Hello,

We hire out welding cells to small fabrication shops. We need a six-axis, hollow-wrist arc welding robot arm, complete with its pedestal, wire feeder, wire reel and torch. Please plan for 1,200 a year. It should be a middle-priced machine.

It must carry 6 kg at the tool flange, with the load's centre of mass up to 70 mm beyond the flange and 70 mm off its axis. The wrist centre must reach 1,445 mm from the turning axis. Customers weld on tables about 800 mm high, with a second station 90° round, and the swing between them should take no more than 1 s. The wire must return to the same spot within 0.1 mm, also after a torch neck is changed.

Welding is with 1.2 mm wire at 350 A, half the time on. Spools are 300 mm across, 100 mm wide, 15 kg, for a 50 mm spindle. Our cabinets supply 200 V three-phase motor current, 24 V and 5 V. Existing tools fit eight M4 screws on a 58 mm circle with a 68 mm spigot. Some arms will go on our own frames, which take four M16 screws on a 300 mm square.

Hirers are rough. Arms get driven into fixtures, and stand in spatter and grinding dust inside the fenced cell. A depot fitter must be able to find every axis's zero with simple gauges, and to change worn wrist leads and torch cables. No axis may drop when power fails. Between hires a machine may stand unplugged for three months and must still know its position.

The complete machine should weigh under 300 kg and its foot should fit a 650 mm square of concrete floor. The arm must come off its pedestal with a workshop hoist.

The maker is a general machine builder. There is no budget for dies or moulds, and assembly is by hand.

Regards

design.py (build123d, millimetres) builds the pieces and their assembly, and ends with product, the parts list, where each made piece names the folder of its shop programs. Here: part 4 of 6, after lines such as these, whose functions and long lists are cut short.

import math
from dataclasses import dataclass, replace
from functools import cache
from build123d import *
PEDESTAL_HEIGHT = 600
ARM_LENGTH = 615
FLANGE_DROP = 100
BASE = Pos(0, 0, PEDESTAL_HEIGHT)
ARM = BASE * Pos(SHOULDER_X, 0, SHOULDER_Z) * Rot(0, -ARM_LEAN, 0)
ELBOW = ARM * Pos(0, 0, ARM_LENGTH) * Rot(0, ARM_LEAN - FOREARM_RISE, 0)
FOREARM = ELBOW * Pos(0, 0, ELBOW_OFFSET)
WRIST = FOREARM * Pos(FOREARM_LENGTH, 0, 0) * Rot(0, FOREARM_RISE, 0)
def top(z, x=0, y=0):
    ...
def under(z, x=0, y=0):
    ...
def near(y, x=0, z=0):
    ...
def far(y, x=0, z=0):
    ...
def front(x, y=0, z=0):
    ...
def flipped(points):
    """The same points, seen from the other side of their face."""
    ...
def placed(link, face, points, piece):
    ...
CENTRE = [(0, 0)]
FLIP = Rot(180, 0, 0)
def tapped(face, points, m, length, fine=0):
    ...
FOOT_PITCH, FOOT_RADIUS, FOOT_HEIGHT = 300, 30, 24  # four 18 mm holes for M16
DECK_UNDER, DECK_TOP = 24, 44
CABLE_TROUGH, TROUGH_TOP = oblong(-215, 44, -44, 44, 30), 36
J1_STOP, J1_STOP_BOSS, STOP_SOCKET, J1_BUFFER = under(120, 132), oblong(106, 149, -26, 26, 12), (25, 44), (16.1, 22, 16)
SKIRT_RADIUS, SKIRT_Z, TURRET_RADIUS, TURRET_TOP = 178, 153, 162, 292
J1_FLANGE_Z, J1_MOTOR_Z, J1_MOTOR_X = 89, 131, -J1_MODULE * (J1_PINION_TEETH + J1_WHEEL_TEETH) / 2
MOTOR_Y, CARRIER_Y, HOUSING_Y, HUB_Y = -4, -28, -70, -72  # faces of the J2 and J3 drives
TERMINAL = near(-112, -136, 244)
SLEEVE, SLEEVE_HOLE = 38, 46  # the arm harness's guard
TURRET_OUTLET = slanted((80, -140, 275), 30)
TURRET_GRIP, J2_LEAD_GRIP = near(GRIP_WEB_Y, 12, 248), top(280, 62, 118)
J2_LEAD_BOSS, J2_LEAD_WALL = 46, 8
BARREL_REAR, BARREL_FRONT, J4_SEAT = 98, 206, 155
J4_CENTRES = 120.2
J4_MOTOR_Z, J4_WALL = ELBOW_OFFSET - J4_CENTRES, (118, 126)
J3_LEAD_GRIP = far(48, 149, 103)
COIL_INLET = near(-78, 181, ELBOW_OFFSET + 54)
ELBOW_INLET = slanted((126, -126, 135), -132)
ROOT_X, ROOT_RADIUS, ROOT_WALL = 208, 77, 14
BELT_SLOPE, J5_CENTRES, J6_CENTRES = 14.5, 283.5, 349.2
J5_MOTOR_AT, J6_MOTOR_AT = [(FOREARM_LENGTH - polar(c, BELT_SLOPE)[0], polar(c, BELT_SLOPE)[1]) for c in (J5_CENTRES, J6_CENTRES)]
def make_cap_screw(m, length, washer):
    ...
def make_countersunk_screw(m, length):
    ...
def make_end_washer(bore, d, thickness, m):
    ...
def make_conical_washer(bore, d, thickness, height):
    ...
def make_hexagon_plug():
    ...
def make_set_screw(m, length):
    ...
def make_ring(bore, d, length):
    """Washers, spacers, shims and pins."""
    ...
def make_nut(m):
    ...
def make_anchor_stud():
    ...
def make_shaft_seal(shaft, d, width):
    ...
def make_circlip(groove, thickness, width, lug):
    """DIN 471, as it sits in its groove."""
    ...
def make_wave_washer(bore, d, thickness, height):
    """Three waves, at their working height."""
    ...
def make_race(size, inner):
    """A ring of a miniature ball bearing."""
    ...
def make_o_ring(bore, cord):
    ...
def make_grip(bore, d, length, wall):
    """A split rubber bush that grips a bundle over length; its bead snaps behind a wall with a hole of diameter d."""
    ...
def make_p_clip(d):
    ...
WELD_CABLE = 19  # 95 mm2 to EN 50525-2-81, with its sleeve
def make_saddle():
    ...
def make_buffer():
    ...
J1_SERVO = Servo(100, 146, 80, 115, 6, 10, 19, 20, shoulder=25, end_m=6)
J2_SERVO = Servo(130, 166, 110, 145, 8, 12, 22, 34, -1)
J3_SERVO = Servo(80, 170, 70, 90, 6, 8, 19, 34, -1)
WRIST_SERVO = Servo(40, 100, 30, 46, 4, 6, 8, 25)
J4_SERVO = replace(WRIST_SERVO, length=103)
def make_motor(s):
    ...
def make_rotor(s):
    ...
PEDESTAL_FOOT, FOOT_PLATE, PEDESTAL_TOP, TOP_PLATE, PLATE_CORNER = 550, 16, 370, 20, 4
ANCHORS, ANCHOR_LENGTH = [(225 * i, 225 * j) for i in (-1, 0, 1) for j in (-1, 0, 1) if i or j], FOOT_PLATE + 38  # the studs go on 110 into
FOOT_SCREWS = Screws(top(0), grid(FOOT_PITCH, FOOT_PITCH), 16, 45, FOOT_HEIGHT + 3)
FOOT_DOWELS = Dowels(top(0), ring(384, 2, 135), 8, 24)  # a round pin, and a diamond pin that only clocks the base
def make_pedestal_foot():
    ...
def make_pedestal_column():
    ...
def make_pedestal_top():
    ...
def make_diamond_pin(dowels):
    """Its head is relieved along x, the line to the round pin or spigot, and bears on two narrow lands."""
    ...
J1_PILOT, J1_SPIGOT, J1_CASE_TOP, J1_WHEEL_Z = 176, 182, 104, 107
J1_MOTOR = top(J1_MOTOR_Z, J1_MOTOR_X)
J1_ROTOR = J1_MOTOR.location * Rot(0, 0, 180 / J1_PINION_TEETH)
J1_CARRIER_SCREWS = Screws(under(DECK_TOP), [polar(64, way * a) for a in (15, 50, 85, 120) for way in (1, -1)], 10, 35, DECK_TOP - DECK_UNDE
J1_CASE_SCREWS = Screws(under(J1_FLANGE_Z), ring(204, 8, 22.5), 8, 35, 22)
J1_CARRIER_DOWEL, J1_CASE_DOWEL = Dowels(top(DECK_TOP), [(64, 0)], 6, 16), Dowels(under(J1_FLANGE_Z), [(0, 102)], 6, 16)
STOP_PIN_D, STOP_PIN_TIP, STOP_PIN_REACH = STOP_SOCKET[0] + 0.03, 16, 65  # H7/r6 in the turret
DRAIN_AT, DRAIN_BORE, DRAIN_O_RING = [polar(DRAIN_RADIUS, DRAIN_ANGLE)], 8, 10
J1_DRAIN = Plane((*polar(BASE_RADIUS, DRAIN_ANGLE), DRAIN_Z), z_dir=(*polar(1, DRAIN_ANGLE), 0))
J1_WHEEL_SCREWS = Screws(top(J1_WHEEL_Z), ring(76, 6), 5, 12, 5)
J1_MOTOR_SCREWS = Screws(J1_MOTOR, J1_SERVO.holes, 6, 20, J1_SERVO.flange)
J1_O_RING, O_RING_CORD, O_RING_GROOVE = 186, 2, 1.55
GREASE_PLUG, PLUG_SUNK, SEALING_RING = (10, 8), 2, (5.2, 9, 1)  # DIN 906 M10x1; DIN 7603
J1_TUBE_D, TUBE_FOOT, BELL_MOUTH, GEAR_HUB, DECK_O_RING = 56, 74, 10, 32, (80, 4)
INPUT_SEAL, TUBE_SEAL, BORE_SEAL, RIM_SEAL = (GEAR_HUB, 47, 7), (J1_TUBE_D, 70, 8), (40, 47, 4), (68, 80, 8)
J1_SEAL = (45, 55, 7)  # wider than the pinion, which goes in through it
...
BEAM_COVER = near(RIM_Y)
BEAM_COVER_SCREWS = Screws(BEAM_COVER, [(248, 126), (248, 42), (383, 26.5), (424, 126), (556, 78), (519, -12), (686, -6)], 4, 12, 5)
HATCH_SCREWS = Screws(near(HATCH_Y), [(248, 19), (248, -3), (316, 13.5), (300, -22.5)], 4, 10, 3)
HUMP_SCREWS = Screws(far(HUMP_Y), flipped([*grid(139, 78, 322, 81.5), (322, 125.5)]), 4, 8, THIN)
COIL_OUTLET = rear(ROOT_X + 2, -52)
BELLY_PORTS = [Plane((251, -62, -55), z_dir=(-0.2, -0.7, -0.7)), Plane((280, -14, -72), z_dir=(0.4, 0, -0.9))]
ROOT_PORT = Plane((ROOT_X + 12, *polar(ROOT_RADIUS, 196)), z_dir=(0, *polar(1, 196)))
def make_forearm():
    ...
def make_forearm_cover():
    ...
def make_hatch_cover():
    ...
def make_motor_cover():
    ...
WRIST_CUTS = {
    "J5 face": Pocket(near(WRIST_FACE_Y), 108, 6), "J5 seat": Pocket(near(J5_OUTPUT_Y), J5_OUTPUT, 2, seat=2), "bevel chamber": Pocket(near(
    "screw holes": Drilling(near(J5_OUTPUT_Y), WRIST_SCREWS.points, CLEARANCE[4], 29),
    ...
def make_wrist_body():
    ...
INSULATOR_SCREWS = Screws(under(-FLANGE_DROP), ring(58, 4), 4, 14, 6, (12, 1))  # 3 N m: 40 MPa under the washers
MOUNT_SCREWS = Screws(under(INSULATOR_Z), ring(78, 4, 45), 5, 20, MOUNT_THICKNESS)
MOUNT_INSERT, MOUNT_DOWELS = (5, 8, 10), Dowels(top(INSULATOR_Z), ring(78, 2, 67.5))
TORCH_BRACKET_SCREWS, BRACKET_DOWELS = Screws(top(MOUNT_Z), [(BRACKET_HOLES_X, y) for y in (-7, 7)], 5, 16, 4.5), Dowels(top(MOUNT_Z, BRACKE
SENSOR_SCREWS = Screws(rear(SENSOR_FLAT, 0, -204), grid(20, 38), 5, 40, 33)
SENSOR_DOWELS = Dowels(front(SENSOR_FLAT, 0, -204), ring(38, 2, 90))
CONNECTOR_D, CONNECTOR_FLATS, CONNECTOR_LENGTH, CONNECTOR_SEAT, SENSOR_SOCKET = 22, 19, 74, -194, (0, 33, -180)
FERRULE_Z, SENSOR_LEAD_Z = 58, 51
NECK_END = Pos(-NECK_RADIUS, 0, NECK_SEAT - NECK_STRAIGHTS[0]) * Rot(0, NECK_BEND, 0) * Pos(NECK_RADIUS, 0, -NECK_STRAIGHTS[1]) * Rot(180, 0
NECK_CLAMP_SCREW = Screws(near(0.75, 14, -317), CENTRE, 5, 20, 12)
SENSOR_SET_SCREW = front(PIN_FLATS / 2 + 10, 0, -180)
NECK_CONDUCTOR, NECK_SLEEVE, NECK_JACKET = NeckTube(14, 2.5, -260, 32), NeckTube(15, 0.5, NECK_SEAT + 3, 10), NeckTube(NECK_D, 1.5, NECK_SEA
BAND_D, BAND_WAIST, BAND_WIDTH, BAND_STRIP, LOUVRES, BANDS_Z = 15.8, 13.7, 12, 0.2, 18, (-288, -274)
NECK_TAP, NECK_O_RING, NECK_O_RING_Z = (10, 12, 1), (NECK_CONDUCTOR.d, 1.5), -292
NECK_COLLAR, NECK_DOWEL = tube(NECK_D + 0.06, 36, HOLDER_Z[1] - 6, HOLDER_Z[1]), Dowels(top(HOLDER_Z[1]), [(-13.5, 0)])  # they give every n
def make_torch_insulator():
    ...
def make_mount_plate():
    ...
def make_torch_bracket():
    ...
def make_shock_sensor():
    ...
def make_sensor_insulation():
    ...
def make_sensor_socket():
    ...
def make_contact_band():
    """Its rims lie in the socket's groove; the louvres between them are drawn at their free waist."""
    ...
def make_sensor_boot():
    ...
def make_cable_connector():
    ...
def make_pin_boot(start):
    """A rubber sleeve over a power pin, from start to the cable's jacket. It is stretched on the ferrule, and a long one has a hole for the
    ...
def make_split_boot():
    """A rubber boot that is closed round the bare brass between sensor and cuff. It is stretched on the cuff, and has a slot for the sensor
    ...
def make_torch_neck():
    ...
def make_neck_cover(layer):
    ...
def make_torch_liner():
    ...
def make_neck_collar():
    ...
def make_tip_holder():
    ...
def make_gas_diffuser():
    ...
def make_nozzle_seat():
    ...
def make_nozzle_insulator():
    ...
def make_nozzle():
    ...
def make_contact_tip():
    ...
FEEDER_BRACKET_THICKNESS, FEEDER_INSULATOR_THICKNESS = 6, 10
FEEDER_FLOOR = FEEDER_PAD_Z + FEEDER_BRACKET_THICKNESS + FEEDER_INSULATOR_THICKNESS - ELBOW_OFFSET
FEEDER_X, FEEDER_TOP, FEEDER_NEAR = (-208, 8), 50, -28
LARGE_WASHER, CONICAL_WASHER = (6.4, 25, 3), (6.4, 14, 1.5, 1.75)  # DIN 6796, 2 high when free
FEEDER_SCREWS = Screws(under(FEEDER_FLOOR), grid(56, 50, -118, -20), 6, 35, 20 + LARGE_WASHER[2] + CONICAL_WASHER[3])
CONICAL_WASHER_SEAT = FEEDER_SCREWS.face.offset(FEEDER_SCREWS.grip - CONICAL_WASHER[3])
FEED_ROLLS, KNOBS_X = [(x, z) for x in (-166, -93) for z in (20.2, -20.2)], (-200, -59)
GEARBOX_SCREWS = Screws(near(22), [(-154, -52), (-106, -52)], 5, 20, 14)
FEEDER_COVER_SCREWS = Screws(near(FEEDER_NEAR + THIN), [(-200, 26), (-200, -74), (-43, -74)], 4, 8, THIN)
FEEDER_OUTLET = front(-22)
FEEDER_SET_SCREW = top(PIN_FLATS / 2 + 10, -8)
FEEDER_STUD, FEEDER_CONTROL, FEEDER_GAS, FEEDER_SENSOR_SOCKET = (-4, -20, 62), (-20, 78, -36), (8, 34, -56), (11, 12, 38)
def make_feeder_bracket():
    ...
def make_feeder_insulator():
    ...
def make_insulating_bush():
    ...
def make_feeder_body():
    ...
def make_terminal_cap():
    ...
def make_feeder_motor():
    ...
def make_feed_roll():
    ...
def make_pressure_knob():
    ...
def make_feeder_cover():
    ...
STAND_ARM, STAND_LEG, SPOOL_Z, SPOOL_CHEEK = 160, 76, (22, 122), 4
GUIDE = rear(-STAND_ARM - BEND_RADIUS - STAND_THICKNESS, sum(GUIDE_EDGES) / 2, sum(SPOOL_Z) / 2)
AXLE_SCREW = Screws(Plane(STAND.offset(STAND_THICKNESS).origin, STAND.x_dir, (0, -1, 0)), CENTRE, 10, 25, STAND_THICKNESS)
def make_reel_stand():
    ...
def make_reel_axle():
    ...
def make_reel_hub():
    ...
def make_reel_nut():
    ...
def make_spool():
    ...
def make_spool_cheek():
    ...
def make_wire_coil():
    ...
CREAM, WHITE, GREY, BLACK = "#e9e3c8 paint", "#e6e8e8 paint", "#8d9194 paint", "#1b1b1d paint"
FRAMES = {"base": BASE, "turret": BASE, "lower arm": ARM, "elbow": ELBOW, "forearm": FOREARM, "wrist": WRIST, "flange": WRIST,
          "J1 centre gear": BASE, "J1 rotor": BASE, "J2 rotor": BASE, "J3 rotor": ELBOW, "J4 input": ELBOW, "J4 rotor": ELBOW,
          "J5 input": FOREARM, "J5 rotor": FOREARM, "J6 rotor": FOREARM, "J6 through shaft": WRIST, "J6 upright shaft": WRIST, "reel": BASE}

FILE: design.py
ABOVE, BELOW, NEAR, FAR, FRONT, REAR = (0, 0, 1), (0, 0, -1), (0, -1, 0), (0, 1, 0), (1, 0, 0), (-1, 0, 0)
PANEL_FACE = BASE * PANEL.offset(THICK).location
POWER_PLUG, ENCODER_PLUG = [PANEL_FACE * Pos(*at) for at in PLUGS_AT]
WELD_TERMINALS = [PANEL_FACE * Pos(*WELD_INLET_AT), BASE * TERMINAL.location]
KEYED_PULLEYS = [ELBOW * J4_MOTOR_PULLEY_AT, FOREARM * J5_MOTOR_PULLEY_AT, FOREARM * J6_MOTOR_PULLEY_AT, WRIST * J6_PULLEY_AT]
SADDLES = [BASE * TURRET_SADDLE_SCREWS.face.location * TURRET_SADDLE, *[ARM * ARM_SADDLE_SCREWS.face.location * place for place in ARM_CLAMPS],
           *[ELBOW * ELBOW_SADDLE_SCREWS.face.location * place for place in ELBOW_CLAMPS]]
PIECES, BODIES, DOWEL_JOINS = {}, {body: [] for body in FRAMES}, []


def spot(frame, *point):
    """A point of a frame, in the product."""
    return [round(v, 3) for v in (frame * Pos(*point)).position]


def heading(frame, way):
    return [round(v, 6) for v in (frame * Pos(*way)).position - frame.position]


def made(material, finish):
    return {"material": material, "finish": finish}


def bought(name, material, finish, grams, *threads):
    return {"bought": name, "material": material, "finish": finish, "grams": grams, "threads": [t for group in threads for t in group]}


def standard(name, finish="blackened steel"):
    return {"bought": name, "finish": finish}


def thread(holes, male=False):
    return [{"male": male, "d": holes.d, "pitch": holes.pitch, "from": spot(holes.face.location, *p, 0), "to": spot(holes.face.location, *p, -holes.thread)} for p in holes.points]


def fit(body, name, piece, way=ABOVE, copies=(1,), travel=400, **words):
    """A step of the order; it also enters the piece in the list of pieces, and its copies in their body."""
    PIECES[name] = piece if "bought" in piece else {"folder": name.lower().replace(" ", "_"), **piece}
    names = [f"{name}-{k}" for k in copies]
    BODIES[body] += names
    if "path" in words:
        return {"put": names, "path": [heading(FRAMES[body], move) for move in words["path"]]}
    return {"put": names, **(words or {"from": heading(FRAMES[body], way), "travel": travel})}


def each(points):
    return range(1, len(points) + 1)


def screw(body, name, screws, copies=None, finish="blackened steel", **words):
    m, length, (d, t) = screws.m, screws.length, screws.washer
    piece = standard(f"ISO4762 M{m}x{length}", finish)
    if t:
        grams = round(make_cap_screw(m, length, screws.washer).volume * 0.00785, 1)
        piece = bought(f"socket cap screw M{m} x {length}, 12.9, with captive hardened washer {d} x {t}", "steel", finish, grams, thread(tapped(top(0), CENTRE, m, length - t), True))
    return fit(body, name, piece, screws.face.z_dir, copies or each(screws.points), **words)


def dowel(body, name, dowels, seat):
    DOWEL_JOINS.extend([f"{name}-{k}", f"{seat}-1", "press"] for k in each(dowels.points))
    return fit(body, name, standard(f"ISO2338 {dowels.d}x{dowels.length}", "steel"), dowels.face.z_dir, each(dowels.points))


def diamond_pin(body, name, dowels, seat):
    DOWEL_JOINS.append([f"{name}-1", f"{seat}-1", "press"])
    grams = round(make_diamond_pin(dowels).volume * 0.00785, 1)
    return fit(body, name, bought(f"diamond locating pin {dowels.d} x {dowels.length}, hardened, head ground g6, shank m6", "steel", "steel", grams), dowels.face.z_dir)


def together(*steps):
    """The parts of one bought unit go in at once."""
    return {**steps[0], "put": [name for step in steps for name in step["put"]]}


def aside(name, body, way, *steps, travel=500, path=None):
    """A group that is built on the bench, then put on."""
    way_in = {"path": [heading(FRAMES[body], move) for move in path]} if path else {"from": heading(FRAMES[body], way), "travel": travel}
    return [{"group": name, "steps": list(steps)}, {"put": [f"@{name}"], **way_in}]


def servo(axis, body, s, watts, rpm, grams, way=ABOVE):
    name = f"AC servo motor {s.size} frame, 200 V {watts} W at {rpm[0]} rpm, top speed {rpm[1]} rpm, with 24 V brake and absolute encoder"
    end = [] if s.small else thread(s.end_thread)
    return together(fit(body, f"{axis} motor", bought(name, "aluminium", BLACK, 0.8 * grams), way),
                    fit(f"{axis} rotor", f"{axis} rotor", bought(name, "steel", "steel", 0.2 * grams, end)))


def cycloid(axis, body, c, name, grams):
    """Carrier, case and input gear of one reducer."""
    case_threads = [] if c.blind else thread(c.case_screws.threads(top(-HUB_Y)))
    return (fit(body, f"{axis} reducer carrier", bought(name, "steel", "steel", grams[0], thread(c.carrier_screws.threads(under(-CARRIER_Y)))), NEAR),
            fit("lower arm", f"{axis} reducer case", bought(name, "steel", "blackened steel", grams[1], case_threads)),
            fit(f"{axis} rotor", f"{axis} input gear", bought(name, "steel", "steel", grams[2]), NEAR))


def small_bearing(k, housing, shaft, way, name="Small bearing", size=688):
    piece = standard(f"BEARING {size}", "steel")
    return together(fit(housing, f"{name} outer ring", piece, way, [k]), fit(shaft, f"{name} inner ring", piece, way, [k]))


def set_screws(k, body, place):
    """The two set screws of pulley k."""
    return [fit(body, "Pulley set screw", standard("ISO4026 M3x4"), Plane(place * seat).z_dir, [2 * k - 1 + n]) for n, seat in enumerate(SET_SCREW_SEATS)]


def wave_washer(size, free, newtons):
    bore, d, thickness, _ = size
    return {**bought(f"wave spring washer {d} x {bore} x {thickness}, {free} high when free, {newtons} N", "spring steel", "steel", round(d * thickness / 30, 2)), "flexible": True}


def thin_bearing(k, way):
    name = "angular contact ball bearing 71810, {} x {} x {}, 25 degrees, 7 kN".format(*THIN_BEARING)
    return together(*(fit(body, f"J6 bearing {part}", bought(name, "steel", "steel", grams), way, [k])
                      for body, part, grams in (("wrist", "outer ring", 24), ("wrist", "balls", 7), ("flange", "inner ring", 21))))


def lip_seal(size, grams):
    return bought("rotary shaft seal {} x {} x {}, type A, nbr".format(*size), "rubber NBR", "black rubber", grams)


def o_ring(bore, cord=O_RING_CORD):
    return bought(f"O-ring {bore} x {cord} NBR 70", "rubber NBR", "black rubber", round(0.003 * cord ** 2 * (bore + cord), 2))


def grip(bundle, kind="split"):
    return bought(f"{kind} cable grommet, clamping, for {bundle} mm", "rubber NBR", "black rubber", bundle // 2)


def p_clip(bundle):
    return bought(f"P-clip {bundle} mm, 15 wide, for M5", "steel", "zinc steel", bundle // 2 + 6)


def belt(width, length):
    return {**bought(f"timing belt round-tooth 3 mm, {width} wide, endless, {length} long", "rubber", "black rubber", round(width * length / 400)), "flexible": True}


def union(name, d, finish, material="brass", grams=0):
    return bought(name, material, finish, grams or 2 * d, thread(tapped(top(0), CENTRE, d, 14, 1), True))


def union_nut(d):
    return bought(f"lock nut M{d}x1", "brass", "nickel", 4, thread(tapped(top(4), CENTRE, d, 4, 1)))


def end(on, by, frame, at, out, **words):
    return {"on": on, "by": by, "at": spot(frame, *at), "out": heading(frame, out), **words}


def hold(by, frame, at, along=ABOVE, **words):
    return {"by": by, "at": spot(frame, *at), "along": heading(frame, along), **words}


def led(frame, *points):
    return [spot(frame, *p) for p in points]


MOTORS = {"J1": (BASE * J1_MOTOR.location, J1_SERVO, "AWG18", 5.5, 0.8), "J2": (BASE * J2_MOTOR, J2_SERVO, "AWG16", 8.2, 0.9),
          "J3": (ELBOW * J3_MOTOR, J3_SERVO, "AWG20", 3.5, 0.4), "J4": (ELBOW * J4_MOTOR.location, J4_SERVO, "AWG24", 1.5, 0.3),
          "J5": (FOREARM * J5_MOTOR.location, WRIST_SERVO, "AWG24", 1, 0.3), "J6": (FOREARM * J6_MOTOR.location, WRIST_SERVO, "AWG24", 1, 0.3)}  # frame, motor, wire, amps, brake amps


def motor_plugs(axis, **words):
    frame, s, *_ = MOTORS[axis]
    plugs = ("Nano-Fit 2x3", "JST GH 7") if s.small else ("M17 7", "M12 8")
    return {f"{axis} {use}": end(f"{axis} motor-1", plug, frame, *socket, row=heading(frame, FRONT if s.small else ABOVE), keyed="axis label and length", **words)
            for use, plug, socket in zip(("power", "encoder"), plugs, s.sockets)}


def encoder_cable(pair, start, finish):
    """Supply, one twisted pair and the screen between two plugs, each given as (plug, pins before). Thin-wall cores and a served screen keep it 2.2 across, for the twist of J1."""
    cores = (("+5V", "red", 0.1), ("0V", "black", 0.1), (f"{pair}+", "green", 0.01), (f"{pair}-", "yellow", 0.01), (f"{pair}_SCREEN", "screen", 0))
    return {"kind": "2x2x0.08 screened PTFE robot cable", "d": 2.2, "from": start[0], "to": finish[0],
            "cores": [[net, str(start[1] + pin), str(finish[1] + pin), *core] for pin, (net, *core) in enumerate(cores, 1)]}


def motor_leads(starts, ends):
    """Wires and screened cables of each axis between two sets of plugs, each given as (plug, pins before) for power, encoder and backup."""
    wires, cables = [], []
    for axis in starts:
        gauge, amps, brake_amps = MOTORS[axis][2:]
        power, signal, backup = zip(starts[axis], ends[axis])
        phases = [(f"{axis}_{phase}", f"{gauge} PTFE flex {colour}", amps) for phase, colour in zip("UVW", ("red", "white", "black"))]
        brake = [(f"{axis}_BRAKE{pole}", f"AWG24 PTFE flex {colour}", brake_amps) for pole, colour in (("+", "brown"), ("-", "blue"))]
        for plugs, group in ((power, [*phases, ("PE", f"{gauge} PTFE flex green-yellow", 0), *brake]),
                             (backup, [(f"BAT{axis[1]}", "AWG28 PTFE flex orange", 0.001), ("GND", "AWG28 PTFE flex grey", 0.001)])):
            wires += [[net, *(f"{plug}.{before + pin}" for plug, before in plugs), *wire] for pin, (net, *wire) in enumerate(group, 1)]
        cables.append(encoder_cable(f"{axis}_SD", *signal))
    return wires, cables


def covered(cover, *via):
    return {"via": list(via), "cover": cover}


def sensor_lead(name, k, frame, socket, *way):
    """The pair of sensor leads where it leaves an end of the torch cable."""
    return {"name": name, "after": "Connector set screw-2",
            "ends": {"cable": end(f"Cable connector-{k}", "lead", frame, (0, CONNECTOR_FLATS / 2, SENSOR_LEAD_Z), FAR, row=heading(frame, FRONT), pitch=1.5), "plug": socket},
            "runs": [covered("sleeve", "cable", *way, "plug")],
            "wires": [[f"SHOCK{pin}", f"cable.{pin}", f"plug.{pin}", f"AWG24 PTFE {colour}", 0.01] for pin, colour in ((1, "violet"), (2, "pink"))]}


def contacts(frame, count):
    """The first contacts of a 42-pole insert, in seven rows of six."""
    return {str(k + 1): spot(frame, 4.6 * (k % 6 - 2.5), 6 * (k // 6 - 3), 0) for k in range(count)}


def hinge(name, on, moves, at, axis, *limits):
    joint = {"name": name, "type": "hinge", "on": on, "moves": moves, "at": spot(FRAMES[moves], *at), "axis": heading(FRAMES[moves], axis)}
    return {**joint, "range": list(limits)} if limits else joint


if __name__ == "__main__":
    assembly = Compound(children=[
        BASE * make_base(),  # Base-1
        Pos(0, 0, 0) * make_pedestal_foot(),  # Pedestal foot-1
        Pos(0, 0, FOOT_PLATE) * make_pedestal_column(),  # Pedestal column-1
        Pos(0, 0, PEDESTAL_HEIGHT - TOP_PLATE) * make_pedestal_top(),  # Pedestal top-1

        *[Pos(*p, ANCHOR_LENGTH) * make_anchor_stud() for p in ANCHORS],  # Anchor stud
        *[Pos(*p, FOOT_PLATE) * make_ring(*M12_WASHER) for p in ANCHORS],  # Anchor washer
        *[Pos(*p, FOOT_PLATE + M12_WASHER[2]) * make_nut(12) for p in ANCHORS],  # Anchor nut
        *placed(BASE, top(FOOT_HEIGHT), FOOT_SCREWS.points, make_ring(17, 30, 3)),  # Foot washer
        *FOOT_SCREWS.placed(BASE),  # Foot screw
        *FOOT_DOWELS.first.placed(BASE),  # Foot dowel
        BASE * FOOT_DOWELS.last_place * make_diamond_pin(FOOT_DOWELS),  # Foot diamond pin-1
        BASE * BOTTOM_SCREWS.face.location * make_bottom_cover(),  # Bottom cover-1
        *BOTTOM_SCREWS.placed(BASE),  # Bottom cover screw
        BASE * PANEL.location * make_connector_panel(),  # Connector panel-1
        *PANEL_SCREWS.placed(BASE),  # Panel screw
        POWER_PLUG * make_bulkhead(BULKHEAD_PITCHES[0]),  # Bulkhead socket-1
        ENCODER_PLUG * make_bulkhead(BULKHEAD_PITCHES[1]),  # Encoder socket-1
        *BULKHEAD_SCREWS.placed(BASE),  # Bulkhead screw
        POWER_PLUG * make_plug_hood(BULKHEAD_PITCHES[0]),  # Plug hood-1
        ENCODER_PLUG * make_plug_hood(BULKHEAD_PITCHES[1]),  # Encoder plug hood-1
        *[place * make_weld_terminal() for place in WELD_TERMINALS],  # Weld terminal
        *[place * seat * make_nut(8) for place, lug in zip(WELD_TERMINALS, (0, LUG_PALM)) for seat in (Pos(0, 0, STUD_SEATS[1] + lug), Pos(0, 0, STUD_SEATS[0] - 1) * FLIP)],  # Terminal nut
        *INLET_SCREWS.placed(BASE),  # Inlet terminal screw
        BASE * INLET_BOOT * make_terminal_boot(),  # Terminal boot-1
        *INLET_BOOT_SCREWS.placed(BASE),  # Inlet boot screw
        PANEL_FACE * Pos(*GAS_INLET_AT) * make_panel_union(14),  # Gas inlet-1
        BASE * PANEL.location * Pos(*GAS_INLET_AT) * FLIP * make_panel_nut(14),  # Union nut-1
        PANEL_FACE * Pos(*AIR_INLET_AT) * make_panel_union(14),  # Air port-2
        BASE * PANEL.location * Pos(*AIR_INLET_AT) * FLIP * make_panel_nut(14),  # Union nut-4
        PANEL_FACE * Pos(*FEEDER_SOCKET_AT) * make_panel_union(16),  # Feeder socket-1
        BASE * PANEL.location * Pos(*FEEDER_SOCKET_AT) * FLIP * make_panel_nut(16),  # Socket nut-1
        BASE * Pos(0, 0, TROUGH_TOP) * make_harness_bracket(),  # Harness bracket-1
        BASE * under(TROUGH_TOP, HARNESS_TIE[0]).location * make_chafe_pad(),  # Chafe pad-1
        *TONGUE_SCREWS.placed(BASE),  # Harness bracket screw
        *EARTH_SCREWS.placed(BASE),  # Earth screw
        *placed(BASE, BOARD_SCREWS.face, BOARD_SCREWS.points, make_ring(3.2, 6, BOARD_SPACER)),  # Board spacer
        BASE * BOARD_SCREWS.face.offset(BOARD_SPACER).location * make_battery_board(),  # Battery board-1
        *BOARD_SCREWS.placed(BASE),  # Board screw
        BASE * BATTERY_SCREWS.face.location * make_battery_pack(),  # Battery pack-1
        *BATTERY_SCREWS.placed(BASE),  # Battery screw
        BASE * LID_SCREWS.face.location * make_battery_lid(),  # Battery lid-1
        *LID_SCREWS.placed(BASE),  # Lid screw

        BASE * make_j1_cable_tube(),  # J1 cable tube-1
        BASE * make_j1_tube_liner(),  # J1 tube liner-1
        BASE * Pos(0, 0, DECK_TOP - 1.5) * make_o_ring(*DECK_O_RING),  # Deck O-ring-1
        BASE * make_j1_carrier(),  # J1 reducer carrier-1
        BASE * make_j1_case(),  # J1 reducer case-1
        BASE * make_j1_centre_shaft(),  # J1 centre shaft-1
        BASE * Pos(0, 0, J1_FLANGE_Z - O_RING_GROOVE / 2) * make_o_ring(J1_O_RING, O_RING_CORD),  # J1 O-ring-1
        *J1_CARRIER_SCREWS.placed(BASE),  # J1 carrier screw
        *J1_CASE_SCREWS.placed(BASE),  # J1 case screw
        BASE * J1_CARRIER_DOWEL.last_place * make_diamond_pin(J1_CARRIER_DOWEL),  # J1 carrier dowel-1
        BASE * J1_CASE_DOWEL.last_place * make_diamond_pin(J1_CASE_DOWEL),  # J1 case dowel-1
        BASE * J1_STOP.location * make_j1_stop_pin(),  # J1 stop pin-1
        BASE * J1_STOP.offset(STOP_PIN_REACH - J1_BUFFER[2] - 2).location * make_ring(*J1_BUFFER),  # J1 stop buffer-1
        BASE * Pos(0, 0, J1_WHEEL_Z) * make_j1_wheel(),  # J1 wheel-1
        *J1_WHEEL_SCREWS.placed(BASE),  # J1 wheel screw
        BASE * J1_MOTOR.location * make_motor(J1_SERVO),  # J1 motor-1
        BASE * J1_ROTOR * make_rotor(J1_SERVO),  # J1 rotor-1
        BASE * J1_ROTOR * make_j1_pinion(),  # J1 pinion-1
        BASE * J1_ROTOR * make_j1_seal_sleeve(),  # J1 seal sleeve-1
        BASE * PINION_WASHER_AT * make_end_washer(*PINION_WASHER, J1_SERVO.end_m),  # J1 pinion washer-1
        BASE * PINION_WASHER_AT * Pos(0, 0, PINION_WASHER[2]) * make_countersunk_screw(J1_SERVO.end_m, 16),  # J1 pinion screw-1
        *J1_MOTOR_SCREWS.placed(BASE),  # J1 motor screw
        BASE * J1_MOTOR.offset(-3).location * FLIP * make_shaft_seal(*J1_SEAL),  # J1 input seal-1
        BASE * TURRET_CUTS["tube seal seat"].floor.location * make_shaft_seal(*TUBE_SEAL),  # J1 tube seal-1
        *[BASE * port.location * make_set_screw(*GREASE_PLUG) for port in (J1_INLET, J1_DRAIN.offset(-PLUG_SUNK))],  # J1 grease plug
        BASE * Pos(*DRAIN_AT[0], DECK_TOP - O_RING_GROOVE / 2) * make_o_ring(DRAIN_O_RING, O_RING_CORD),  # Drain O-ring-1

        BASE * make_turret(),  # Turret-1
        BASE * Pos(0, 0, TURRET_TOP) * make_turret_cover(),  # Turret cover-1
        *TURRET_COVER_SCREWS.placed(BASE),  # Turret cover screw
        *[BASE * face.location * make_set_screw(12, 12) for face in LIFTING_POINTS],  # Lifting plug
        BASE * SIDE_COVER.location * make_side_cover(),  # Side cover-1
        *SIDE_COVER_SCREWS.placed(BASE),  # Side cover screw
        BASE * SIDE_COVER.offset(THICK).location * Pos(*AIR_PORT_AT) * make_panel_union(14),  # Air port-1
        BASE * SIDE_COVER.location * Pos(*AIR_PORT_AT) * FLIP * make_panel_nut(14),  # Union nut-2
        BASE * TURRET_BRACKET_SCREWS.face.location * make_turret_bracket(),  # Turret bracket-1
        *TURRET_BRACKET_SCREWS.placed(BASE),  # Turret bracket screw
        *[place * make_saddle() for place in SADDLES],  # Cable saddle
        *TURRET_SADDLE_SCREWS.placed(BASE),  # Turret saddle screw
        BASE * TERMINAL.location * make_cable_lug(),  # Cable lug-1
        *TERMINAL_SCREWS.placed(BASE),  # Terminal screw
        BASE * TERMINAL.location * make_terminal_boot(),  # Terminal boot-2
        *BOOT_SCREWS.placed(BASE),  # Boot screw
        BASE * TURRET_GRIP.location * make_grip(MAIN_BUNDLE, TURRET_GRIP_HOLE, 10, 10),  # Harness grommet-1
        BASE * J2_LEAD_GRIP.location * make_grip(MOTOR_LEADS, LEAD_HOLE, 6, J2_LEAD_WALL),  # Lead grommet-1
        BASE * TURRET_OUTLET.location * make_grip(SLEEVE, SLEEVE_HOLE, 10, 12),  # Conduit grommet-1

        BASE * near(0, *J2_DRIVE.at).location * make_cycloid_carrier(J2_DRIVE),  # J2 reducer carrier-1
        ARM * near(0).location * make_cycloid_case(J2_DRIVE),  # J2 reducer case-1
        BASE * J2_MOTOR * make_input_gear(J2_SERVO),  # J2 input gear-1
        ARM * near(HUB_Y + O_RING_GROOVE / 2).location * make_o_ring(J2_DRIVE.o_ring, O_RING_CORD),  # J2 O-ring-1
        *J2_DRIVE.carrier_screws.placed(BASE),  # J2 carrier screw
        *J2_DRIVE.case_screws.placed(ARM),  # J2 case screw
        BASE * J2_DRIVE.carrier_dowel.last_place * make_diamond_pin(J2_DRIVE.carrier_dowel),  # J2 carrier dowel-1
        ARM * J2_DRIVE.case_dowel.last_place * make_diamond_pin(J2_DRIVE.case_dowel),  # J2 case dowel-1
        BASE * J2_DRIVE.gear_screw.seat * make_ring(*SEALING_RING),  # Sealing ring-1
        *J2_DRIVE.gear_screw.placed(BASE),  # J2 gear screw
        BASE * J2_MOTOR * make_motor(J2_SERVO),  # J2 motor-1
        BASE * J2_MOTOR * make_rotor(J2_SERVO),  # J2 rotor-1
        *J2_DRIVE.motor_screws.placed(BASE),  # J2 motor screw
        BASE * J2_DRIVE.motor.offset(-3).location * FLIP * make_shaft_seal(*INPUT_SEAL),  # Input seal-1
        *[link * port.offset(-PLUG_SUNK).location * make_set_screw(*GREASE_PLUG) for link, port in ((BASE, J2_DRIVE.inlet), (ARM, J2_DRIVE.outlet))],  # J2 grease plug

        ARM * make_lower_arm(),  # Lower arm-1
        ARM * ARM_COVER.location * make_arm_cover(),  # Arm cover-1
        *ARM_COVER_SCREWS.placed(ARM),  # Arm cover screw
        *placed(ARM, ARM_CLIP_SCREWS.face, ARM_CLIP_SCREWS.points, make_p_clip(SLEEVE)),  # Conduit clip
        *ARM_CLIP_SCREWS.placed(ARM),  # Conduit clip screw
        *[ARM * CLAMP_PLATE_SCREWS.face.location * place * make_clamp_plate() for place in ARM_CLAMPS],  # Clamp plate
        *CLAMP_PLATE_SCREWS.placed(ARM),  # Clamp plate screw
        *ARM_SADDLE_SCREWS.placed(ARM),  # Arm saddle screw
        *placed(ARM, BUFFER_FACE, BUFFERS_AT, make_buffer()),  # Buffer

        ELBOW * near(0).location * make_cycloid_carrier(J3_DRIVE),  # J3 reducer carrier-1
        ARM * near(0, 0, ARM_LENGTH).location * make_cycloid_case(J3_DRIVE),  # J3 reducer case-1
        ELBOW * J3_MOTOR * make_input_gear(J3_SERVO),  # J3 input gear-1
        ARM * near(HUB_Y + O_RING_GROOVE / 2, 0, ARM_LENGTH).location * make_o_ring(J3_DRIVE.o_ring, O_RING_CORD),  # J3 O-ring-1
        *J3_DRIVE.carrier_screws.placed(ELBOW),  # J3 carrier screw
        *J3_DRIVE.case_screws.placed(ARM),  # J3 case screw
        ELBOW * J3_DRIVE.carrier_dowel.last_place * make_diamond_pin(J3_DRIVE.carrier_dowel),  # J3 carrier dowel-1
        ARM * J3_DRIVE.case_dowel.last_place * make_diamond_pin(J3_DRIVE.case_dowel),  # J3 case dowel-1
        ELBOW * J3_DRIVE.gear_screw.seat * make_ring(*SEALING_RING),  # Sealing ring-2
        *J3_DRIVE.gear_screw.placed(ELBOW),  # J3 gear screw
        ELBOW * J3_MOTOR * make_motor(J3_SERVO),  # J3 motor-1
        ELBOW * J3_MOTOR * make_rotor(J3_SERVO),  # J3 rotor-1
        *J3_DRIVE.motor_screws.placed(ELBOW),  # J3 motor screw
        ELBOW * J3_DRIVE.motor.offset(-3).location * FLIP * make_shaft_seal(*INPUT_SEAL),  # Input seal-2
        *[link * port.offset(-PLUG_SUNK).location * make_set_screw(*GREASE_PLUG) for link, port in ((ELBOW, J3_DRIVE.inlet), (ARM, J3_DRIVE.outlet))],  # J3 grease plug

        ELBOW * make_elbow_housing(),  # Elbow housing-1
        ELBOW * ELBOW_COVER.location * make_elbow_cover(),  # Elbow cover-1
        *ELBOW_COVER_SCREWS.placed(ELBOW),  # Elbow cover screw
        *ELBOW_SADDLE_SCREWS.placed(ELBOW),  # Elbow saddle screw
        ELBOW * ELBOW_COVER.offset(THICK).location * Pos(*SPARE_PORT_AT) * make_blanking_plug(),  # Blanking plug-1
        ELBOW * ELBOW_COVER.location * Pos(*SPARE_PORT_AT) * FLIP * make_panel_nut(14),  # Union nut-5
        *ELBOW_EARTH_SCREW.placed(ELBOW),  # Elbow earth screw
        ELBOW * ELBOW_INLET.location * make_grip(SLEEVE, SLEEVE_HOLE, 10, 12),  # Conduit grommet-2
        ELBOW * J3_LEAD_GRIP.location * make_grip(MOTOR_LEADS, LEAD_HOLE, 6, 5.4),  # Short lead grommet-1
        ELBOW * FEEDER_LEAD_GRIP.location * make_grip(FEEDER_LEADS, LEAD_HOLE, 10, 11),  # Feeder grommet-1
        ELBOW * COIL_INLET.location * make_grip(WRIST_LEADS, COIL_HOLE, 8, ROOT_WALL),  # Coil grommet-1
        FOREARM * COIL_OUTLET.location * make_grip(WRIST_LEADS, COIL_HOLE, 8, ROOT_WALL),  # Coil grommet-2

        ELBOW * J4_UNIT.location * make_j4_housing(),  # J4 reducer housing-1
        ELBOW * J4_UNIT.location * make_j4_output(),  # J4 reducer output-1
        ELBOW * J4_UNIT.location * make_j4_input(),  # J4 wave generator-1
        *[ELBOW * J4_UNIT.location * seat.location * FLIP * make_shaft_seal(*J4_SEAL) for seat in J4_SEAL_SEATS],  # J4 shaft seal
        *J4_UNIT_SCREWS.placed(ELBOW),  # J4 unit screw
        ELBOW * J4_PULLEY_SCREWS.face.location * make_j4_pulley(),  # J4 pulley-1
        ELBOW * J4_PULLEY_SCREWS.face.offset(J4_PULLEY_FACE[1]).location * make_j4_pulley_flange(),  # J4 pulley flange-1
        *J4_PULLEY_SCREWS.placed(ELBOW),  # J4 pulley screw
        ELBOW * J4_MOTOR.location * make_motor(J4_SERVO),  # J4 motor-1
        ELBOW * J4_MOTOR.location * make_rotor(J4_SERVO),  # J4 rotor-1
        *J4_MOTOR_SCREWS.placed(ELBOW),  # J4 motor screw
        ELBOW * J4_PLATE_SCREWS.face.location * make_j4_motor_plate(),  # J4 motor plate-1
        *J4_PLATE_SCREWS.placed(ELBOW),  # J4 plate screw
        ELBOW * J4_MOTOR_PULLEY_AT * make_pulley(J4_MOTOR_PULLEY),  # J4 motor pulley-1
        ELBOW * front(J4_BELT_X, 0, J4_MOTOR_Z).location * Rot(0, 0, 90) * make_belt(J4_TEETH, J4_CENTRES, J4_BELT_WIDTH),  # J4 belt-1
        ELBOW * BELT_COVER_SCREWS.face.location * make_j4_belt_cover(),  # J4 belt cover-1
        *BELT_COVER_SCREWS.placed(ELBOW),  # Belt cover screw
        ELBOW * CAP_FACE.location * make_j4_motor_cap(),  # J4 motor cap-1
        ELBOW * CAP_SET_SCREW.location * make_set_screw(4, 6),  # Motor cap screw-1
        FOREARM * J4_HUB_SCREWS.face.location * make_j4_hub(),  # J4 hub-1
        *J4_HUB_SCREWS.placed(FOREARM),  # J4 hub screw
        FOREARM * J4_HUB_DOWEL.last_place * make_diamond_pin(J4_HUB_DOWEL),  # J4 hub dowel-1
        FOREARM * J4_HUB_SCREWS.face.location * make_coil_drum(),  # Coil drum-1
        FOREARM * front(BARREL_FRONT).location * make_face_seal(),  # J4 face seal-1
        FOREARM * front(0).location * make_j4_cable_tube(),  # J4 cable tube-1

        FOREARM * make_forearm(),  # Forearm-1
        *ROOT_SCREWS.placed(FOREARM),  # Forearm screw
        *ROOT_DOWEL.placed(FOREARM),  # Forearm dowel
        *[FOREARM * face.location * make_hexagon_plug() for face in BELLY_PORTS],  # Belly plug
        FOREARM * ROOT_PORT.location * make_set_screw(6, 6),  # Root plug-1
        FOREARM * BEAM_COVER.location * make_forearm_cover(),  # Forearm cover-1
        *BEAM_COVER_SCREWS.placed(FOREARM),  # Forearm cover screw
        FOREARM * HATCH_SCREWS.face.location * make_hatch_cover(),  # Hatch cover-1
        *HATCH_SCREWS.placed(FOREARM),  # Hatch screw
        FOREARM * HUMP_SCREWS.face.location * make_motor_cover(),  # Motor cover-1
        *HUMP_SCREWS.placed(FOREARM),  # Motor cover screw

        FOREARM * J5_UNIT.location * make_j5_housing(),  # J5 reducer housing-1
        WRIST * near(0).location * make_j5_output(),  # J5 reducer output-1
        FOREARM * J5_UNIT.location * make_j5_input(),  # J5 wave generator-1
        *J5_UNIT_SCREWS.placed(FOREARM),  # J5 unit screw
        FOREARM * J5_PULLEY_SCREWS.face.location * make_j5_pulley(),  # J5 pulley-1
        *J5_PULLEY_SCREWS.placed(FOREARM),  # J5 pulley screw
        FOREARM * J5_MOTOR.location * make_motor(WRIST_SERVO),  # J5 motor-1
        FOREARM * J5_MOTOR.location * make_rotor(WRIST_SERVO),  # J5 rotor-1
        *J5_MOTOR_SCREWS.placed(FOREARM),  # J5 motor screw
        FOREARM * J5_MOTOR.offset(-MOTOR_PLATE).location * make_wrist_motor_plate(),  # Wrist motor plate-1
        *J5_PLATE_SCREWS.placed(FOREARM),  # J5 plate screw
        FOREARM * J5_MOTOR_PULLEY_AT * make_pulley(J5_MOTOR_PULLEY),  # J5 motor pulley-1
        FOREARM * near(J5_BELT_Y, *J5_MOTOR_AT).location * Rot(0, 0, -BELT_SLOPE) * make_belt(J5_TEETH, J5_CENTRES, WRIST_BELT_WIDTH),  # J5 belt-1

        FOREARM * J6_MOTOR.location * make_motor(WRIST_SERVO),  # J6 motor-1
        FOREARM * J6_MOTOR.location * make_rotor(WRIST_SERVO),  # J6 rotor-1
        *J6_MOTOR_SCREWS.placed(FOREARM),  # J6 motor screw
        FOREARM * J6_MOTOR.offset(-MOTOR_PLATE).location * make_wrist_motor_plate(),  # Wrist motor plate-2
        *J6_PLATE_SCREWS.placed(FOREARM),  # J6 plate screw
        FOREARM * J6_MOTOR_PULLEY_AT * make_pulley(J6_MOTOR_PULLEY),  # J6 motor pulley-1
        FOREARM * near(J6_BELT_Y, *J6_MOTOR_AT).location * Rot(0, 0, -BELT_SLOPE) * make_belt(J6_TEETH, J6_CENTRES, WRIST_BELT_WIDTH),  # J6 belt-1
        WRIST * J6_PULLEY_AT * make_pulley(J6_PULLEY),  # J6 pulley-1
        *[place * seat * make_set_screw(3, 4) for place in KEYED_PULLEYS for seat in SET_SCREW_SEATS],  # Pulley set screw
        WRIST * THROUGH_SHAFT * J6_KEY.location * make_j6_key(),  # J6 key-1
        WRIST * SMALL_BEARINGS[1] * Pos(0, 0, SMALL_INNER_RING[2]) * make_ring(*PULLEY_SPACER),  # Pulley spacer-1
        WRIST * THROUGH_SHAFT * make_j6_shaft(),  # J6 shaft-1
        WRIST * near(0).location * make_bearing_plate(),  # Bearing plate-1
        *BEARING_PLATE_SCREWS.placed(WRIST),  # Bearing plate screw

        *[WRIST * place * make_race(SMALL_OUTER_RING, inner=False) for place in SMALL_BEARINGS],  # Small bearing outer ring
        *[WRIST * place * make_race(SMALL_INNER_RING, inner=True) for place in SMALL_BEARINGS],  # Small bearing inner ring
        WRIST * PINION_BEARING * make_race(PINION_OUTER_RING, inner=False),  # Pinion bearing outer ring-1
        WRIST * PINION_BEARING * make_race(PINION_INNER_RING, inner=True),  # Pinion bearing inner ring-1
        WRIST * SMALL_BEARINGS[0] * Pos(0, 0, SMALL_OUTER_RING[2]) * make_ring(*BEVEL_SHIM),  # Bevel shim-1
        WRIST * SMALL_BEARINGS[2] * FLIP * make_ring(*BEVEL_SHIM),  # Bevel shim-2
        WRIST * SMALL_BEARINGS[1] * FLIP * make_wave_washer(*SHAFT_WAVE_WASHER),  # Shaft wave washer-1
        WRIST * PINION_BEARING * Pos(0, 0, PINION_OUTER_RING[2]) * make_wave_washer(*PINION_WAVE_WASHER),  # Pinion wave washer-1
        WRIST * THROUGH_SHAFT * Pos(0, 0, -PINION_Y) * make_bevel_gear(*BEVEL_TEETH, 0, BEVEL_HUBS[0], BEVEL_PINS[0] + PINION_Y),  # Bevel pinion-1
        WRIST * THROUGH_SHAFT * front(-6, 0, BEVEL_PINS[0]).location * make_ring(0, 3, 12),  # Bevel pinion pin-1
        WRIST * UPRIGHT_SHAFT * FLIP * make_bevel_gear(*BEVEL_TEETH[::-1], 8, BEVEL_HUBS[1], -BEVEL_PINS[1]),  # Bevel wheel-1
        WRIST * UPRIGHT_SHAFT * front(-6, 0, BEVEL_PINS[1]).location * make_ring(1.8, 3, 12),  # Bevel wheel pin-1
        WRIST * UPRIGHT_SHAFT * make_j6_pinion(),  # J6 pinion-1
        WRIST * make_wrist_body(),  # Wrist body-1
        *WRIST_SCREWS.placed(WRIST),  # Wrist screw
        WRIST * WRIST_DOWEL.turned_over.last_place * make_diamond_pin(WRIST_DOWEL),  # Wrist dowel-1
        WRIST * make_j6_housing(),  # J6 housing-1
        *J6_HOUSING_SCREWS.placed(WRIST),  # J6 housing screw
        *J6_HOUSING_DOWEL.placed(WRIST),  # J6 housing dowel
        WRIST * make_j6_spindle(),  # J6 spindle-1
        WRIST * make_scissor_wheel(),  # J6 scissor wheel-1
        *[WRIST * Rot(0, 0, a) * far(-SCISSOR_SPRING[2] / 2, SPRING_TRACK, SCISSOR_FACE[0]).location * make_ring(*SCISSOR_SPRING) for a in SPRING_ANGLES],  # Scissor spring
        WRIST * Pos(0, 0, SCISSOR_FACE[1] + 0.05) * make_circlip(*SCISSOR_CIRCLIP),  # Scissor circlip-1
        WRIST * FLANGE_SCREWS.face.location * make_preload_shim(),  # J6 preload shim-1
        WRIST * make_j6_cable_bush(),  # J6 cable bush-1
        WRIST * Pos(0, 0, BUSH_GROOVE[2]) * make_circlip(*BUSH_CIRCLIP),  # Bush circlip-1
        *[WRIST * Pos(0, 0, z) * make_bearing_race(2 * BALL_TRACK + 2.2, THIN_BEARING[1]) for z in THIN_BEARING_Z],  # J6 bearing outer ring
        *[WRIST * Pos(0, 0, z) * make_bearing_race(THIN_BEARING[0], 2 * BALL_TRACK - 2.2) for z in THIN_BEARING_Z],  # J6 bearing inner ring
        *[WRIST * Pos(0, 0, z) * make_bearing_balls() for z in THIN_BEARING_Z],  # J6 bearing balls
        WRIST * WRIST_CUTS["seal seat"].floor.location * make_shaft_seal(*BORE_SEAL),  # J6 bore seal-1
        WRIST * Pos(0, 0, J6_HOUSING[0][1]) * make_shaft_seal(*RIM_SEAL),  # J6 rim seal-1
        WRIST * make_tool_flange(),  # Tool flange-1
        *FLANGE_SCREWS.placed(WRIST),  # Flange screw

        WRIST * under(5 - FLANGE_DROP).location * Pos(*FLANGE_PIN[0]) * make_ring(0, 4, 12),  # Flange pin-1
        WRIST * make_torch_insulator(),  # Torch insulator-1
        *INSULATOR_SCREWS.placed(WRIST),  # Insulator screw
        WRIST * make_mount_plate(),  # Mount plate-1
        *MOUNT_SCREWS.placed(WRIST),  # Mount screw
        *placed(WRIST, MOUNT_SCREWS.face.offset(-MOUNT_INSERT[2]), MOUNT_SCREWS.points, make_ring(*MOUNT_INSERT)),  # Mount insert
        *MOUNT_DOWELS.placed(WRIST),  # Mount dowel
        WRIST * make_torch_bracket(),  # Torch bracket-1
        *TORCH_BRACKET_SCREWS.placed(WRIST),  # Torch bracket screw
        *BRACKET_DOWELS.first.placed(WRIST),  # Torch bracket dowel
        WRIST * BRACKET_DOWELS.last_place * make_diamond_pin(BRACKET_DOWELS),  # Bracket diamond pin-1
        *SENSOR_DOWELS.first.placed(WRIST),  # Sensor dowel
        WRIST * SENSOR_DOWELS.last_place * make_diamond_pin(SENSOR_DOWELS),  # Sensor diamond pin-1
        WRIST * make_shock_sensor(),  # Shock sensor-1
        WRIST * make_sensor_insulation(),  # Sensor insulation-1
        WRIST * make_sensor_socket(),  # Sensor socket-1
        WRIST * Pos(0, 0, NECK_O_RING_Z) * make_o_ring(*NECK_O_RING),  # Neck O-ring-1
        *[WRIST * Pos(0, 0, z) * make_contact_band() for z in BANDS_Z],  # Neck contact band
        WRIST * make_sensor_boot(),  # Sensor boot-1
        *SENSOR_SCREWS.placed(WRIST),  # Sensor screw
        WRIST * Pos(0, 0, CONNECTOR_SEAT) * make_cable_connector(),  # Cable connector-1
        WRIST * Pos(0, 0, CONNECTOR_SEAT) * make_pin_boot(FERRULE_Z),  # Ferrule cuff-1
        WRIST * Pos(0, 0, CONNECTOR_SEAT) * make_split_boot(),  # Split boot-1
        WRIST * SENSOR_SET_SCREW.location * make_set_screw(6, 10),  # Connector set screw-1
        WRIST * make_torch_neck(),  # Torch neck-1
        WRIST * make_neck_cover(NECK_SLEEVE),  # Neck sleeve-1
        WRIST * make_neck_cover(NECK_JACKET),  # Neck jacket-1
        WRIST * make_neck_collar(),  # Neck collar-1
        *NECK_DOWEL.placed(WRIST),  # Neck dowel
        WRIST * make_torch_liner(),  # Torch liner-1
        *NECK_CLAMP_SCREW.placed(WRIST),  # Neck clamp screw
        WRIST * NECK_END * make_tip_holder(),  # Tip holder-1
        WRIST * NECK_END * make_gas_diffuser(),  # Gas diffuser-1
        WRIST * NECK_END * make_nozzle_seat(),  # Nozzle seat-1
        WRIST * NECK_END * make_nozzle_insulator(),  # Nozzle insulator-1
        WRIST * NECK_END * make_contact_tip(),  # Contact tip-1
        WRIST * NECK_END * make_nozzle(),  # Nozzle-1

        ELBOW * FEEDER_BRACKET_SCREWS.face.location * make_feeder_bracket(),  # Feeder bracket-1
        *FEEDER_BRACKET_SCREWS.placed(ELBOW),  # Feeder bracket screw
        FOREARM * Pos(0, 0, FEEDER_FLOOR - FEEDER_INSULATOR_THICKNESS) * make_feeder_insulator(),  # Feeder insulator-1
        *placed(FOREARM, top(FEEDER_FLOOR - FEEDER_INSULATOR_THICKNESS), flipped(FEEDER_SCREWS.points), make_insulating_bush()),  # Insulating bush
        *placed(FOREARM, CONICAL_WASHER_SEAT.offset(-LARGE_WASHER[2]), FEEDER_SCREWS.points, make_ring(*LARGE_WASHER)),  # Feeder washer
        *placed(FOREARM, CONICAL_WASHER_SEAT, FEEDER_SCREWS.points, make_conical_washer(*CONICAL_WASHER)),  # Feeder conical washer
        *FEEDER_SCREWS.placed(FOREARM),  # Feeder screw
        FOREARM * make_feeder_body(),  # Feeder body-1
        FOREARM * make_feeder_motor(),  # Feeder motor-1
        FOREARM * Pos(*FEEDER_STUD[:2], FEEDER_TOP) * make_terminal_cap(),  # Terminal cap-1
        *placed(FOREARM, near(0), FEED_ROLLS, make_feed_roll()),  # Feed roll
        *[FOREARM * Pos(x, 0, FEEDER_TOP) * make_pressure_knob() for x in KNOBS_X],  # Pressure knob
        FOREARM * near(FEEDER_NEAR + THIN).location * make_feeder_cover(),  # Feeder cover-1
        *GEARBOX_SCREWS.placed(FOREARM),  # Feeder motor screw
        *FEEDER_COVER_SCREWS.placed(FOREARM),  # Feeder cover screw
        FOREARM * FEEDER_OUTLET.location * make_cable_connector(),  # Cable connector-2
        FOREARM * FEEDER_OUTLET.location * make_pin_boot(FEEDER_X[1] - FEEDER_OUTLET.origin.X),  # Power pin boot-1
        FOREARM * FEEDER_SET_SCREW.location * make_set_screw(6, 10),  # Connector set screw-2

        BASE * STAND.location * make_reel_stand(),  # Reel stand-1
        *STAND_SCREWS.placed(BASE),  # Reel stand screw
        BASE * STAND.location * make_reel_axle(),  # Reel axle-1
        *AXLE_SCREW.placed(BASE),  # Reel axle screw
        BASE * STAND.location * make_reel_hub(),  # Reel hub-1
        BASE * STAND.location * make_spool(),  # Spool-1
        *[BASE * STAND.offset(z).location * make_spool_cheek() for z in (SPOOL_Z[0], SPOOL_Z[1] - SPOOL_CHEEK)],  # Spool cheek
        BASE * STAND.location * make_wire_coil(),  # Wire coil-1
        BASE * STAND.location * make_reel_nut(),  # Reel nut-1
        BASE * STAND.location * GUIDE.location * make_panel_union(14),  # Wire guide-1
        BASE * STAND.location * GUIDE.offset(-STAND_THICKNESS).location * FLIP * make_panel_nut(14),  # Union nut-3
    ])

    iron, light_casting, cover = made("cast iron", CREAM), made("aluminium A356", CREAM), made("steel DC01", CREAM)
    light_cover, weldment, bright = made("aluminium 5052-H32", CREAM), made("mild steel S235", WHITE), made("aluminium 6061-T6", "aluminium")
    gear_steel, shaft_steel, plated = made("case-hardening steel 16MnCr5", "steel"), made("steel C45", "steel"), made("mild steel S235", "zinc steel")
    insulator, copper, tapped_plate = made("acetal (POM)", "black plastic"), made("copper", "nickel"), made("mild steel S235", CREAM)
    input_seal, lock_screw, plated_brass = lip_seal(INPUT_SEAL, 9), standard("ISO4026 M6x10"), made("brass C360", "nickel")
    laminate, lifting_plug = made("phenolic laminate", "black plastic"), standard("ISO4026 M12x12", "zinc steel")
    bevel_shim = bought("shim ring 12 x 16 x 0.2, chosen by measure in steps of 0.02", "steel", "steel", 0.14)
    grease_plug = bought("taper screw plug DIN906 M10x1, with sealant", "steel", "blackened steel", 4, [{**t, "taper": "1:16"} for t in thread(tapped(top(0), CENTRE, *GREASE_PLUG, 1), True)])
    hexagon_plug = {**grease_plug, "bought": "taper screw plug M10x1 with hexagon head, with sealant", "grams": 13}
    sealing_ring = bought("flat sealing ring DIN 7603 5 x 9 x 1, copper", "copper", "copper", 0.4)
    saddle = bought(f"cable saddle clamp {WELD_CABLE} mm, two holes", "steel", "zinc steel", 16)
    terminal = bought("insulated feed-through stud terminal M8, 350 A", "brass", "black plastic", 70,
                      *(thread(tapped(face, CENTRE, 8, STUD_LENGTH), True) for face in (top(STUD_SEATS[0]), under(STUD_SEATS[1]))))
    terminal_nut = standard("ISO4032 M8", "brass")
    boot = bought("terminal cover with cable spout, 64 square", "PA6", "black plastic", 55)
    connector = bought("power pin of the torch cable, 350 A, with contact band, seal, gas ways and the liner's end", "brass", "brass", 190)
    j1_unit = "cycloidal reducer, hollow, size 50, 32.54 to 1, 490 N m, with main bearings and centre shaft"
    j4_unit = "strain wave reducer, hollow unit 32, 50 to 1, 76 N m, bore 36, greased for life, with springless lip seals at both ends of its shaft, drag 0.4 N m"
    j5_unit = "strain wave reducer, flat hollow unit 20, 50 to 1, 17 N m, bore 21, with crossed roller bearing"
    feeder = "four-roll wire feeder, 24 V 70 W gear motor with line-driver encoder, gas valve and insulated current block"
    sensor, reel_hub = "torch shock sensor with neck holder and insulated 350 A louvre socket, 24 V break contact", "spool hub 50 mm with friction brake"
    j2_unit = cycloid("J2", "turret", J2_DRIVE, "cycloidal reducer 159 across, 119 to 1, 412 N m at 15 rpm and 465 at 10, with main bearings and input gear", (2900, 3150, 250))
    *j3_unit, j3_input_gear = cycloid("J3", "elbow", J3_DRIVE, "cycloidal reducer 133 across, 126 to 1, 245 N m, with main bearings and input gear", (1650, 1900, 250))
    spool = "spool D300 of welding wire 1.2 mm, 15 kg"

    # Screws are class 12.9 and go in with thread locker; covers and reducer faces get liquid gasket, gear chambers grease: none of it is drawn
    order = [
        fit("base", "Base", iron),
        fit("base", "J1 cable tube", shaft_steel),
        fit("base", "Deck O-ring", o_ring(*DECK_O_RING)),
        fit("base", "Drain O-ring", o_ring(DRAIN_O_RING)),
        diamond_pin("base", "J1 carrier dowel", J1_CARRIER_DOWEL, "Base"),
        *aside("turret", "turret", ABOVE,
               fit("turret", "Turret", iron),
               fit("turret", "J1 tube seal", lip_seal(TUBE_SEAL, 14), BELOW),
               fit("turret", "J1 input seal", lip_seal(J1_SEAL, 8)),
               fit("turret", "J1 stop pin", made("structural steel S355", "blackened steel"), BELOW),
               fit("turret", "J1 stop buffer", bought("stop bush {} x {} x {}, polyurethane 90 Shore A".format(*J1_BUFFER), "rubber", "#c9cf5a rubber", 3.5), BELOW),
               diamond_pin("turret", "J1 case dowel", J1_CASE_DOWEL, "Turret"),
               *aside("J1 reducer", "turret", BELOW,
                      together(fit("turret", "J1 reducer case", bought(j1_unit, "steel", "blackened steel", 6700)),
                               fit("base", "J1 reducer carrier", bought(j1_unit, "steel", "steel", 6400, thread(J1_CARRIER_SCREWS.threads()))),
                               fit("J1 centre gear", "J1 centre shaft", bought(j1_unit, "steel", "steel", 1500, thread(J1_WHEEL_SCREWS.threads())))),
                      fit("J1 centre gear", "J1 wheel", gear_steel),
                      screw("J1 centre gear", "J1 wheel screw", J1_WHEEL_SCREWS),
                      fit("turret", "J1 O-ring", o_ring(J1_O_RING))),
               screw("turret", "J1 case screw", J1_CASE_SCREWS)),
        screw("base", "J1 carrier screw", J1_CARRIER_SCREWS),
        fit("turret", "J1 grease plug", grease_plug),
        fit("base", "J1 grease plug", grease_plug, J1_DRAIN.z_dir, [2]),
        fit("base", "J1 tube liner", insulator, path=[(0, 0, 110), (-40, 0, 0), (0, 0, 300)]),
        *aside("J1 drive", "turret", ABOVE,
               fit("J1 rotor", "J1 pinion", gear_steel),
               fit("J1 rotor", "J1 seal sleeve", shaft_steel),
               servo("J1", "turret", J1_SERVO, 1000, (3000, 6000), 5000),
               fit("J1 rotor", "J1 pinion washer", bought("countersunk shaft end washer {} x {} x {}".format(*PINION_WASHER), "steel", "blackened steel", 19), BELOW),
               fit("J1 rotor", "J1 pinion screw", standard("ISO10642 M6x16"), BELOW),  # 10 N m, with sealant under head and washer
               path=[(0, 0, 30), (4, 6, 0), (0, 0, 400)]),
        screw("turret", "J1 motor screw", J1_MOTOR_SCREWS),

        diamond_pin("turret", "J2 carrier dowel", J2_DRIVE.carrier_dowel, "Turret"),
        *aside("J2 reducer", "turret", NEAR,
               together(*j2_unit),
               diamond_pin("lower arm", "J2 case dowel", J2_DRIVE.case_dowel, "J2 reducer case")),
        screw("turret", "J2 carrier screw", J2_DRIVE.carrier_screws),
        fit("turret", "Input seal", input_seal, FAR),
        fit("turret", "J2 grease plug", grease_plug, REAR),
        servo("J2", "turret", J2_SERVO, 1200, (2000, 5000), 8000, FAR),
        screw("turret", "J2 motor screw", J2_DRIVE.motor_screws),
        fit("J2 rotor", "Sealing ring", sealing_ring, NEAR),
        screw("J2 rotor", "J2 gear screw", J2_DRIVE.gear_screw),
        fit("lower arm", "J2 O-ring", o_ring(J2_DRIVE.o_ring), NEAR),
        fit("turret", "Conduit grommet", grip(SLEEVE), TURRET_OUTLET.z_dir),
        fit("lower arm", "Lower arm", light_casting, NEAR),
        screw("lower arm", "J2 case screw", J2_DRIVE.case_screws),
        fit("lower arm", "J2 grease plug", grease_plug, NEAR, [2]),
        fit("lower arm", "Buffer", bought("polyurethane stop buffer 34 x 28, stud M8", "rubber", "#c9cf5a rubber", 40, thread(tapped(top(0), CENTRE, 8, 14), True)), FRONT, each(BUFFERS_AT)),

        *aside("J3 reducer", "lower arm", FAR,
               together(*j3_unit),
               diamond_pin("lower arm", "J3 case dowel", J3_DRIVE.case_dowel, "J3 reducer case"),
               fit("lower arm", "J3 O-ring", o_ring(J3_DRIVE.o_ring), NEAR)),
        screw("lower arm", "J3 case screw", J3_DRIVE.case_screws),
        *aside("elbow", "elbow", FAR,
               fit("elbow", "Elbow housing", light_casting),
               fit("elbow", "Conduit grommet", grip(SLEEVE), ELBOW_INLET.z_dir, [2]),
               fit("elbow", "Short lead grommet", grip(MOTOR_LEADS, "short split"), FAR),
               fit("elbow", "Feeder grommet", grip(FEEDER_LEADS), REAR),
               fit("elbow", "Coil grommet", grip(WRIST_LEADS), NEAR),
               diamond_pin("elbow", "J3 carrier dowel", J3_DRIVE.carrier_dowel, "Elbow housing"),
               fit("elbow", "Input seal", input_seal, FAR, [2]),
               fit("elbow", "J3 grease plug", grease_plug, REAR)),
        screw("elbow", "J3 carrier screw", J3_DRIVE.carrier_screws),
        *aside("J3 drive", "elbow", FAR,
               servo("J3", "elbow", J3_SERVO, 600, (3000, 6000), 3600, FAR),
               j3_input_gear,
               fit("J3 rotor", "Sealing ring", sealing_ring, NEAR, [2]),
               screw("J3 rotor", "J3 gear screw", J3_DRIVE.gear_screw)),
        screw("elbow", "J3 motor screw", J3_DRIVE.motor_screws),
        fit("lower arm", "J3 grease plug", grease_plug, NEAR, [2]),

        together(fit("elbow", "J4 reducer housing", bought(j4_unit, "steel", "steel", 3060), FRONT),
                 fit("forearm", "J4 reducer output", bought(j4_unit, "steel", "steel", 900, thread(J4_HUB_SCREWS.threads(top(J4_OUTPUT_FACE))))),
                 *(fit(body, "J4 shaft seal", bought(j4_unit, "rubber NBR", "black rubber", 3), copies=[k]) for k, body in ((1, "elbow"), (2, "forearm"))),
                 fit("J4 input", "J4 wave generator", bought(j4_unit, "steel", "steel", 400, thread(J4_PULLEY_SCREWS.threads(under(J4_INPUT_END)))))),
        screw("elbow", "J4 unit screw", J4_UNIT_SCREWS),
        fit("J4 input", "J4 pulley", bright, REAR),
        fit("elbow", "J4 belt", belt(J4_BELT_WIDTH, 384), in_place="threaded"),  # it hangs in its way, and the motor's pulley is pushed into the loop
        *aside("J4 drive", "elbow", FRONT,
               servo("J4", "elbow", J4_SERVO, 150, (3000, 6500), 700),
               fit("elbow", "J4 motor plate", plated, REAR),
               screw("elbow", "J4 motor screw", J4_MOTOR_SCREWS),
               fit("J4 rotor", "J4 motor pulley", bright, REAR),
               *set_screws(1, "J4 rotor", J4_MOTOR_PULLEY_AT)),
        screw("elbow", "J4 plate screw", J4_PLATE_SCREWS),
        fit("J4 input", "J4 pulley flange", made("aluminium 5052-H32", "aluminium"), REAR),
        screw("J4 input", "J4 pulley screw", J4_PULLEY_SCREWS),
        diamond_pin("forearm", "J4 hub dowel", J4_HUB_DOWEL, "J4 reducer output"),
        fit("forearm", "J4 hub", shaft_steel, FRONT),
        screw("forearm", "J4 hub screw", J4_HUB_SCREWS),
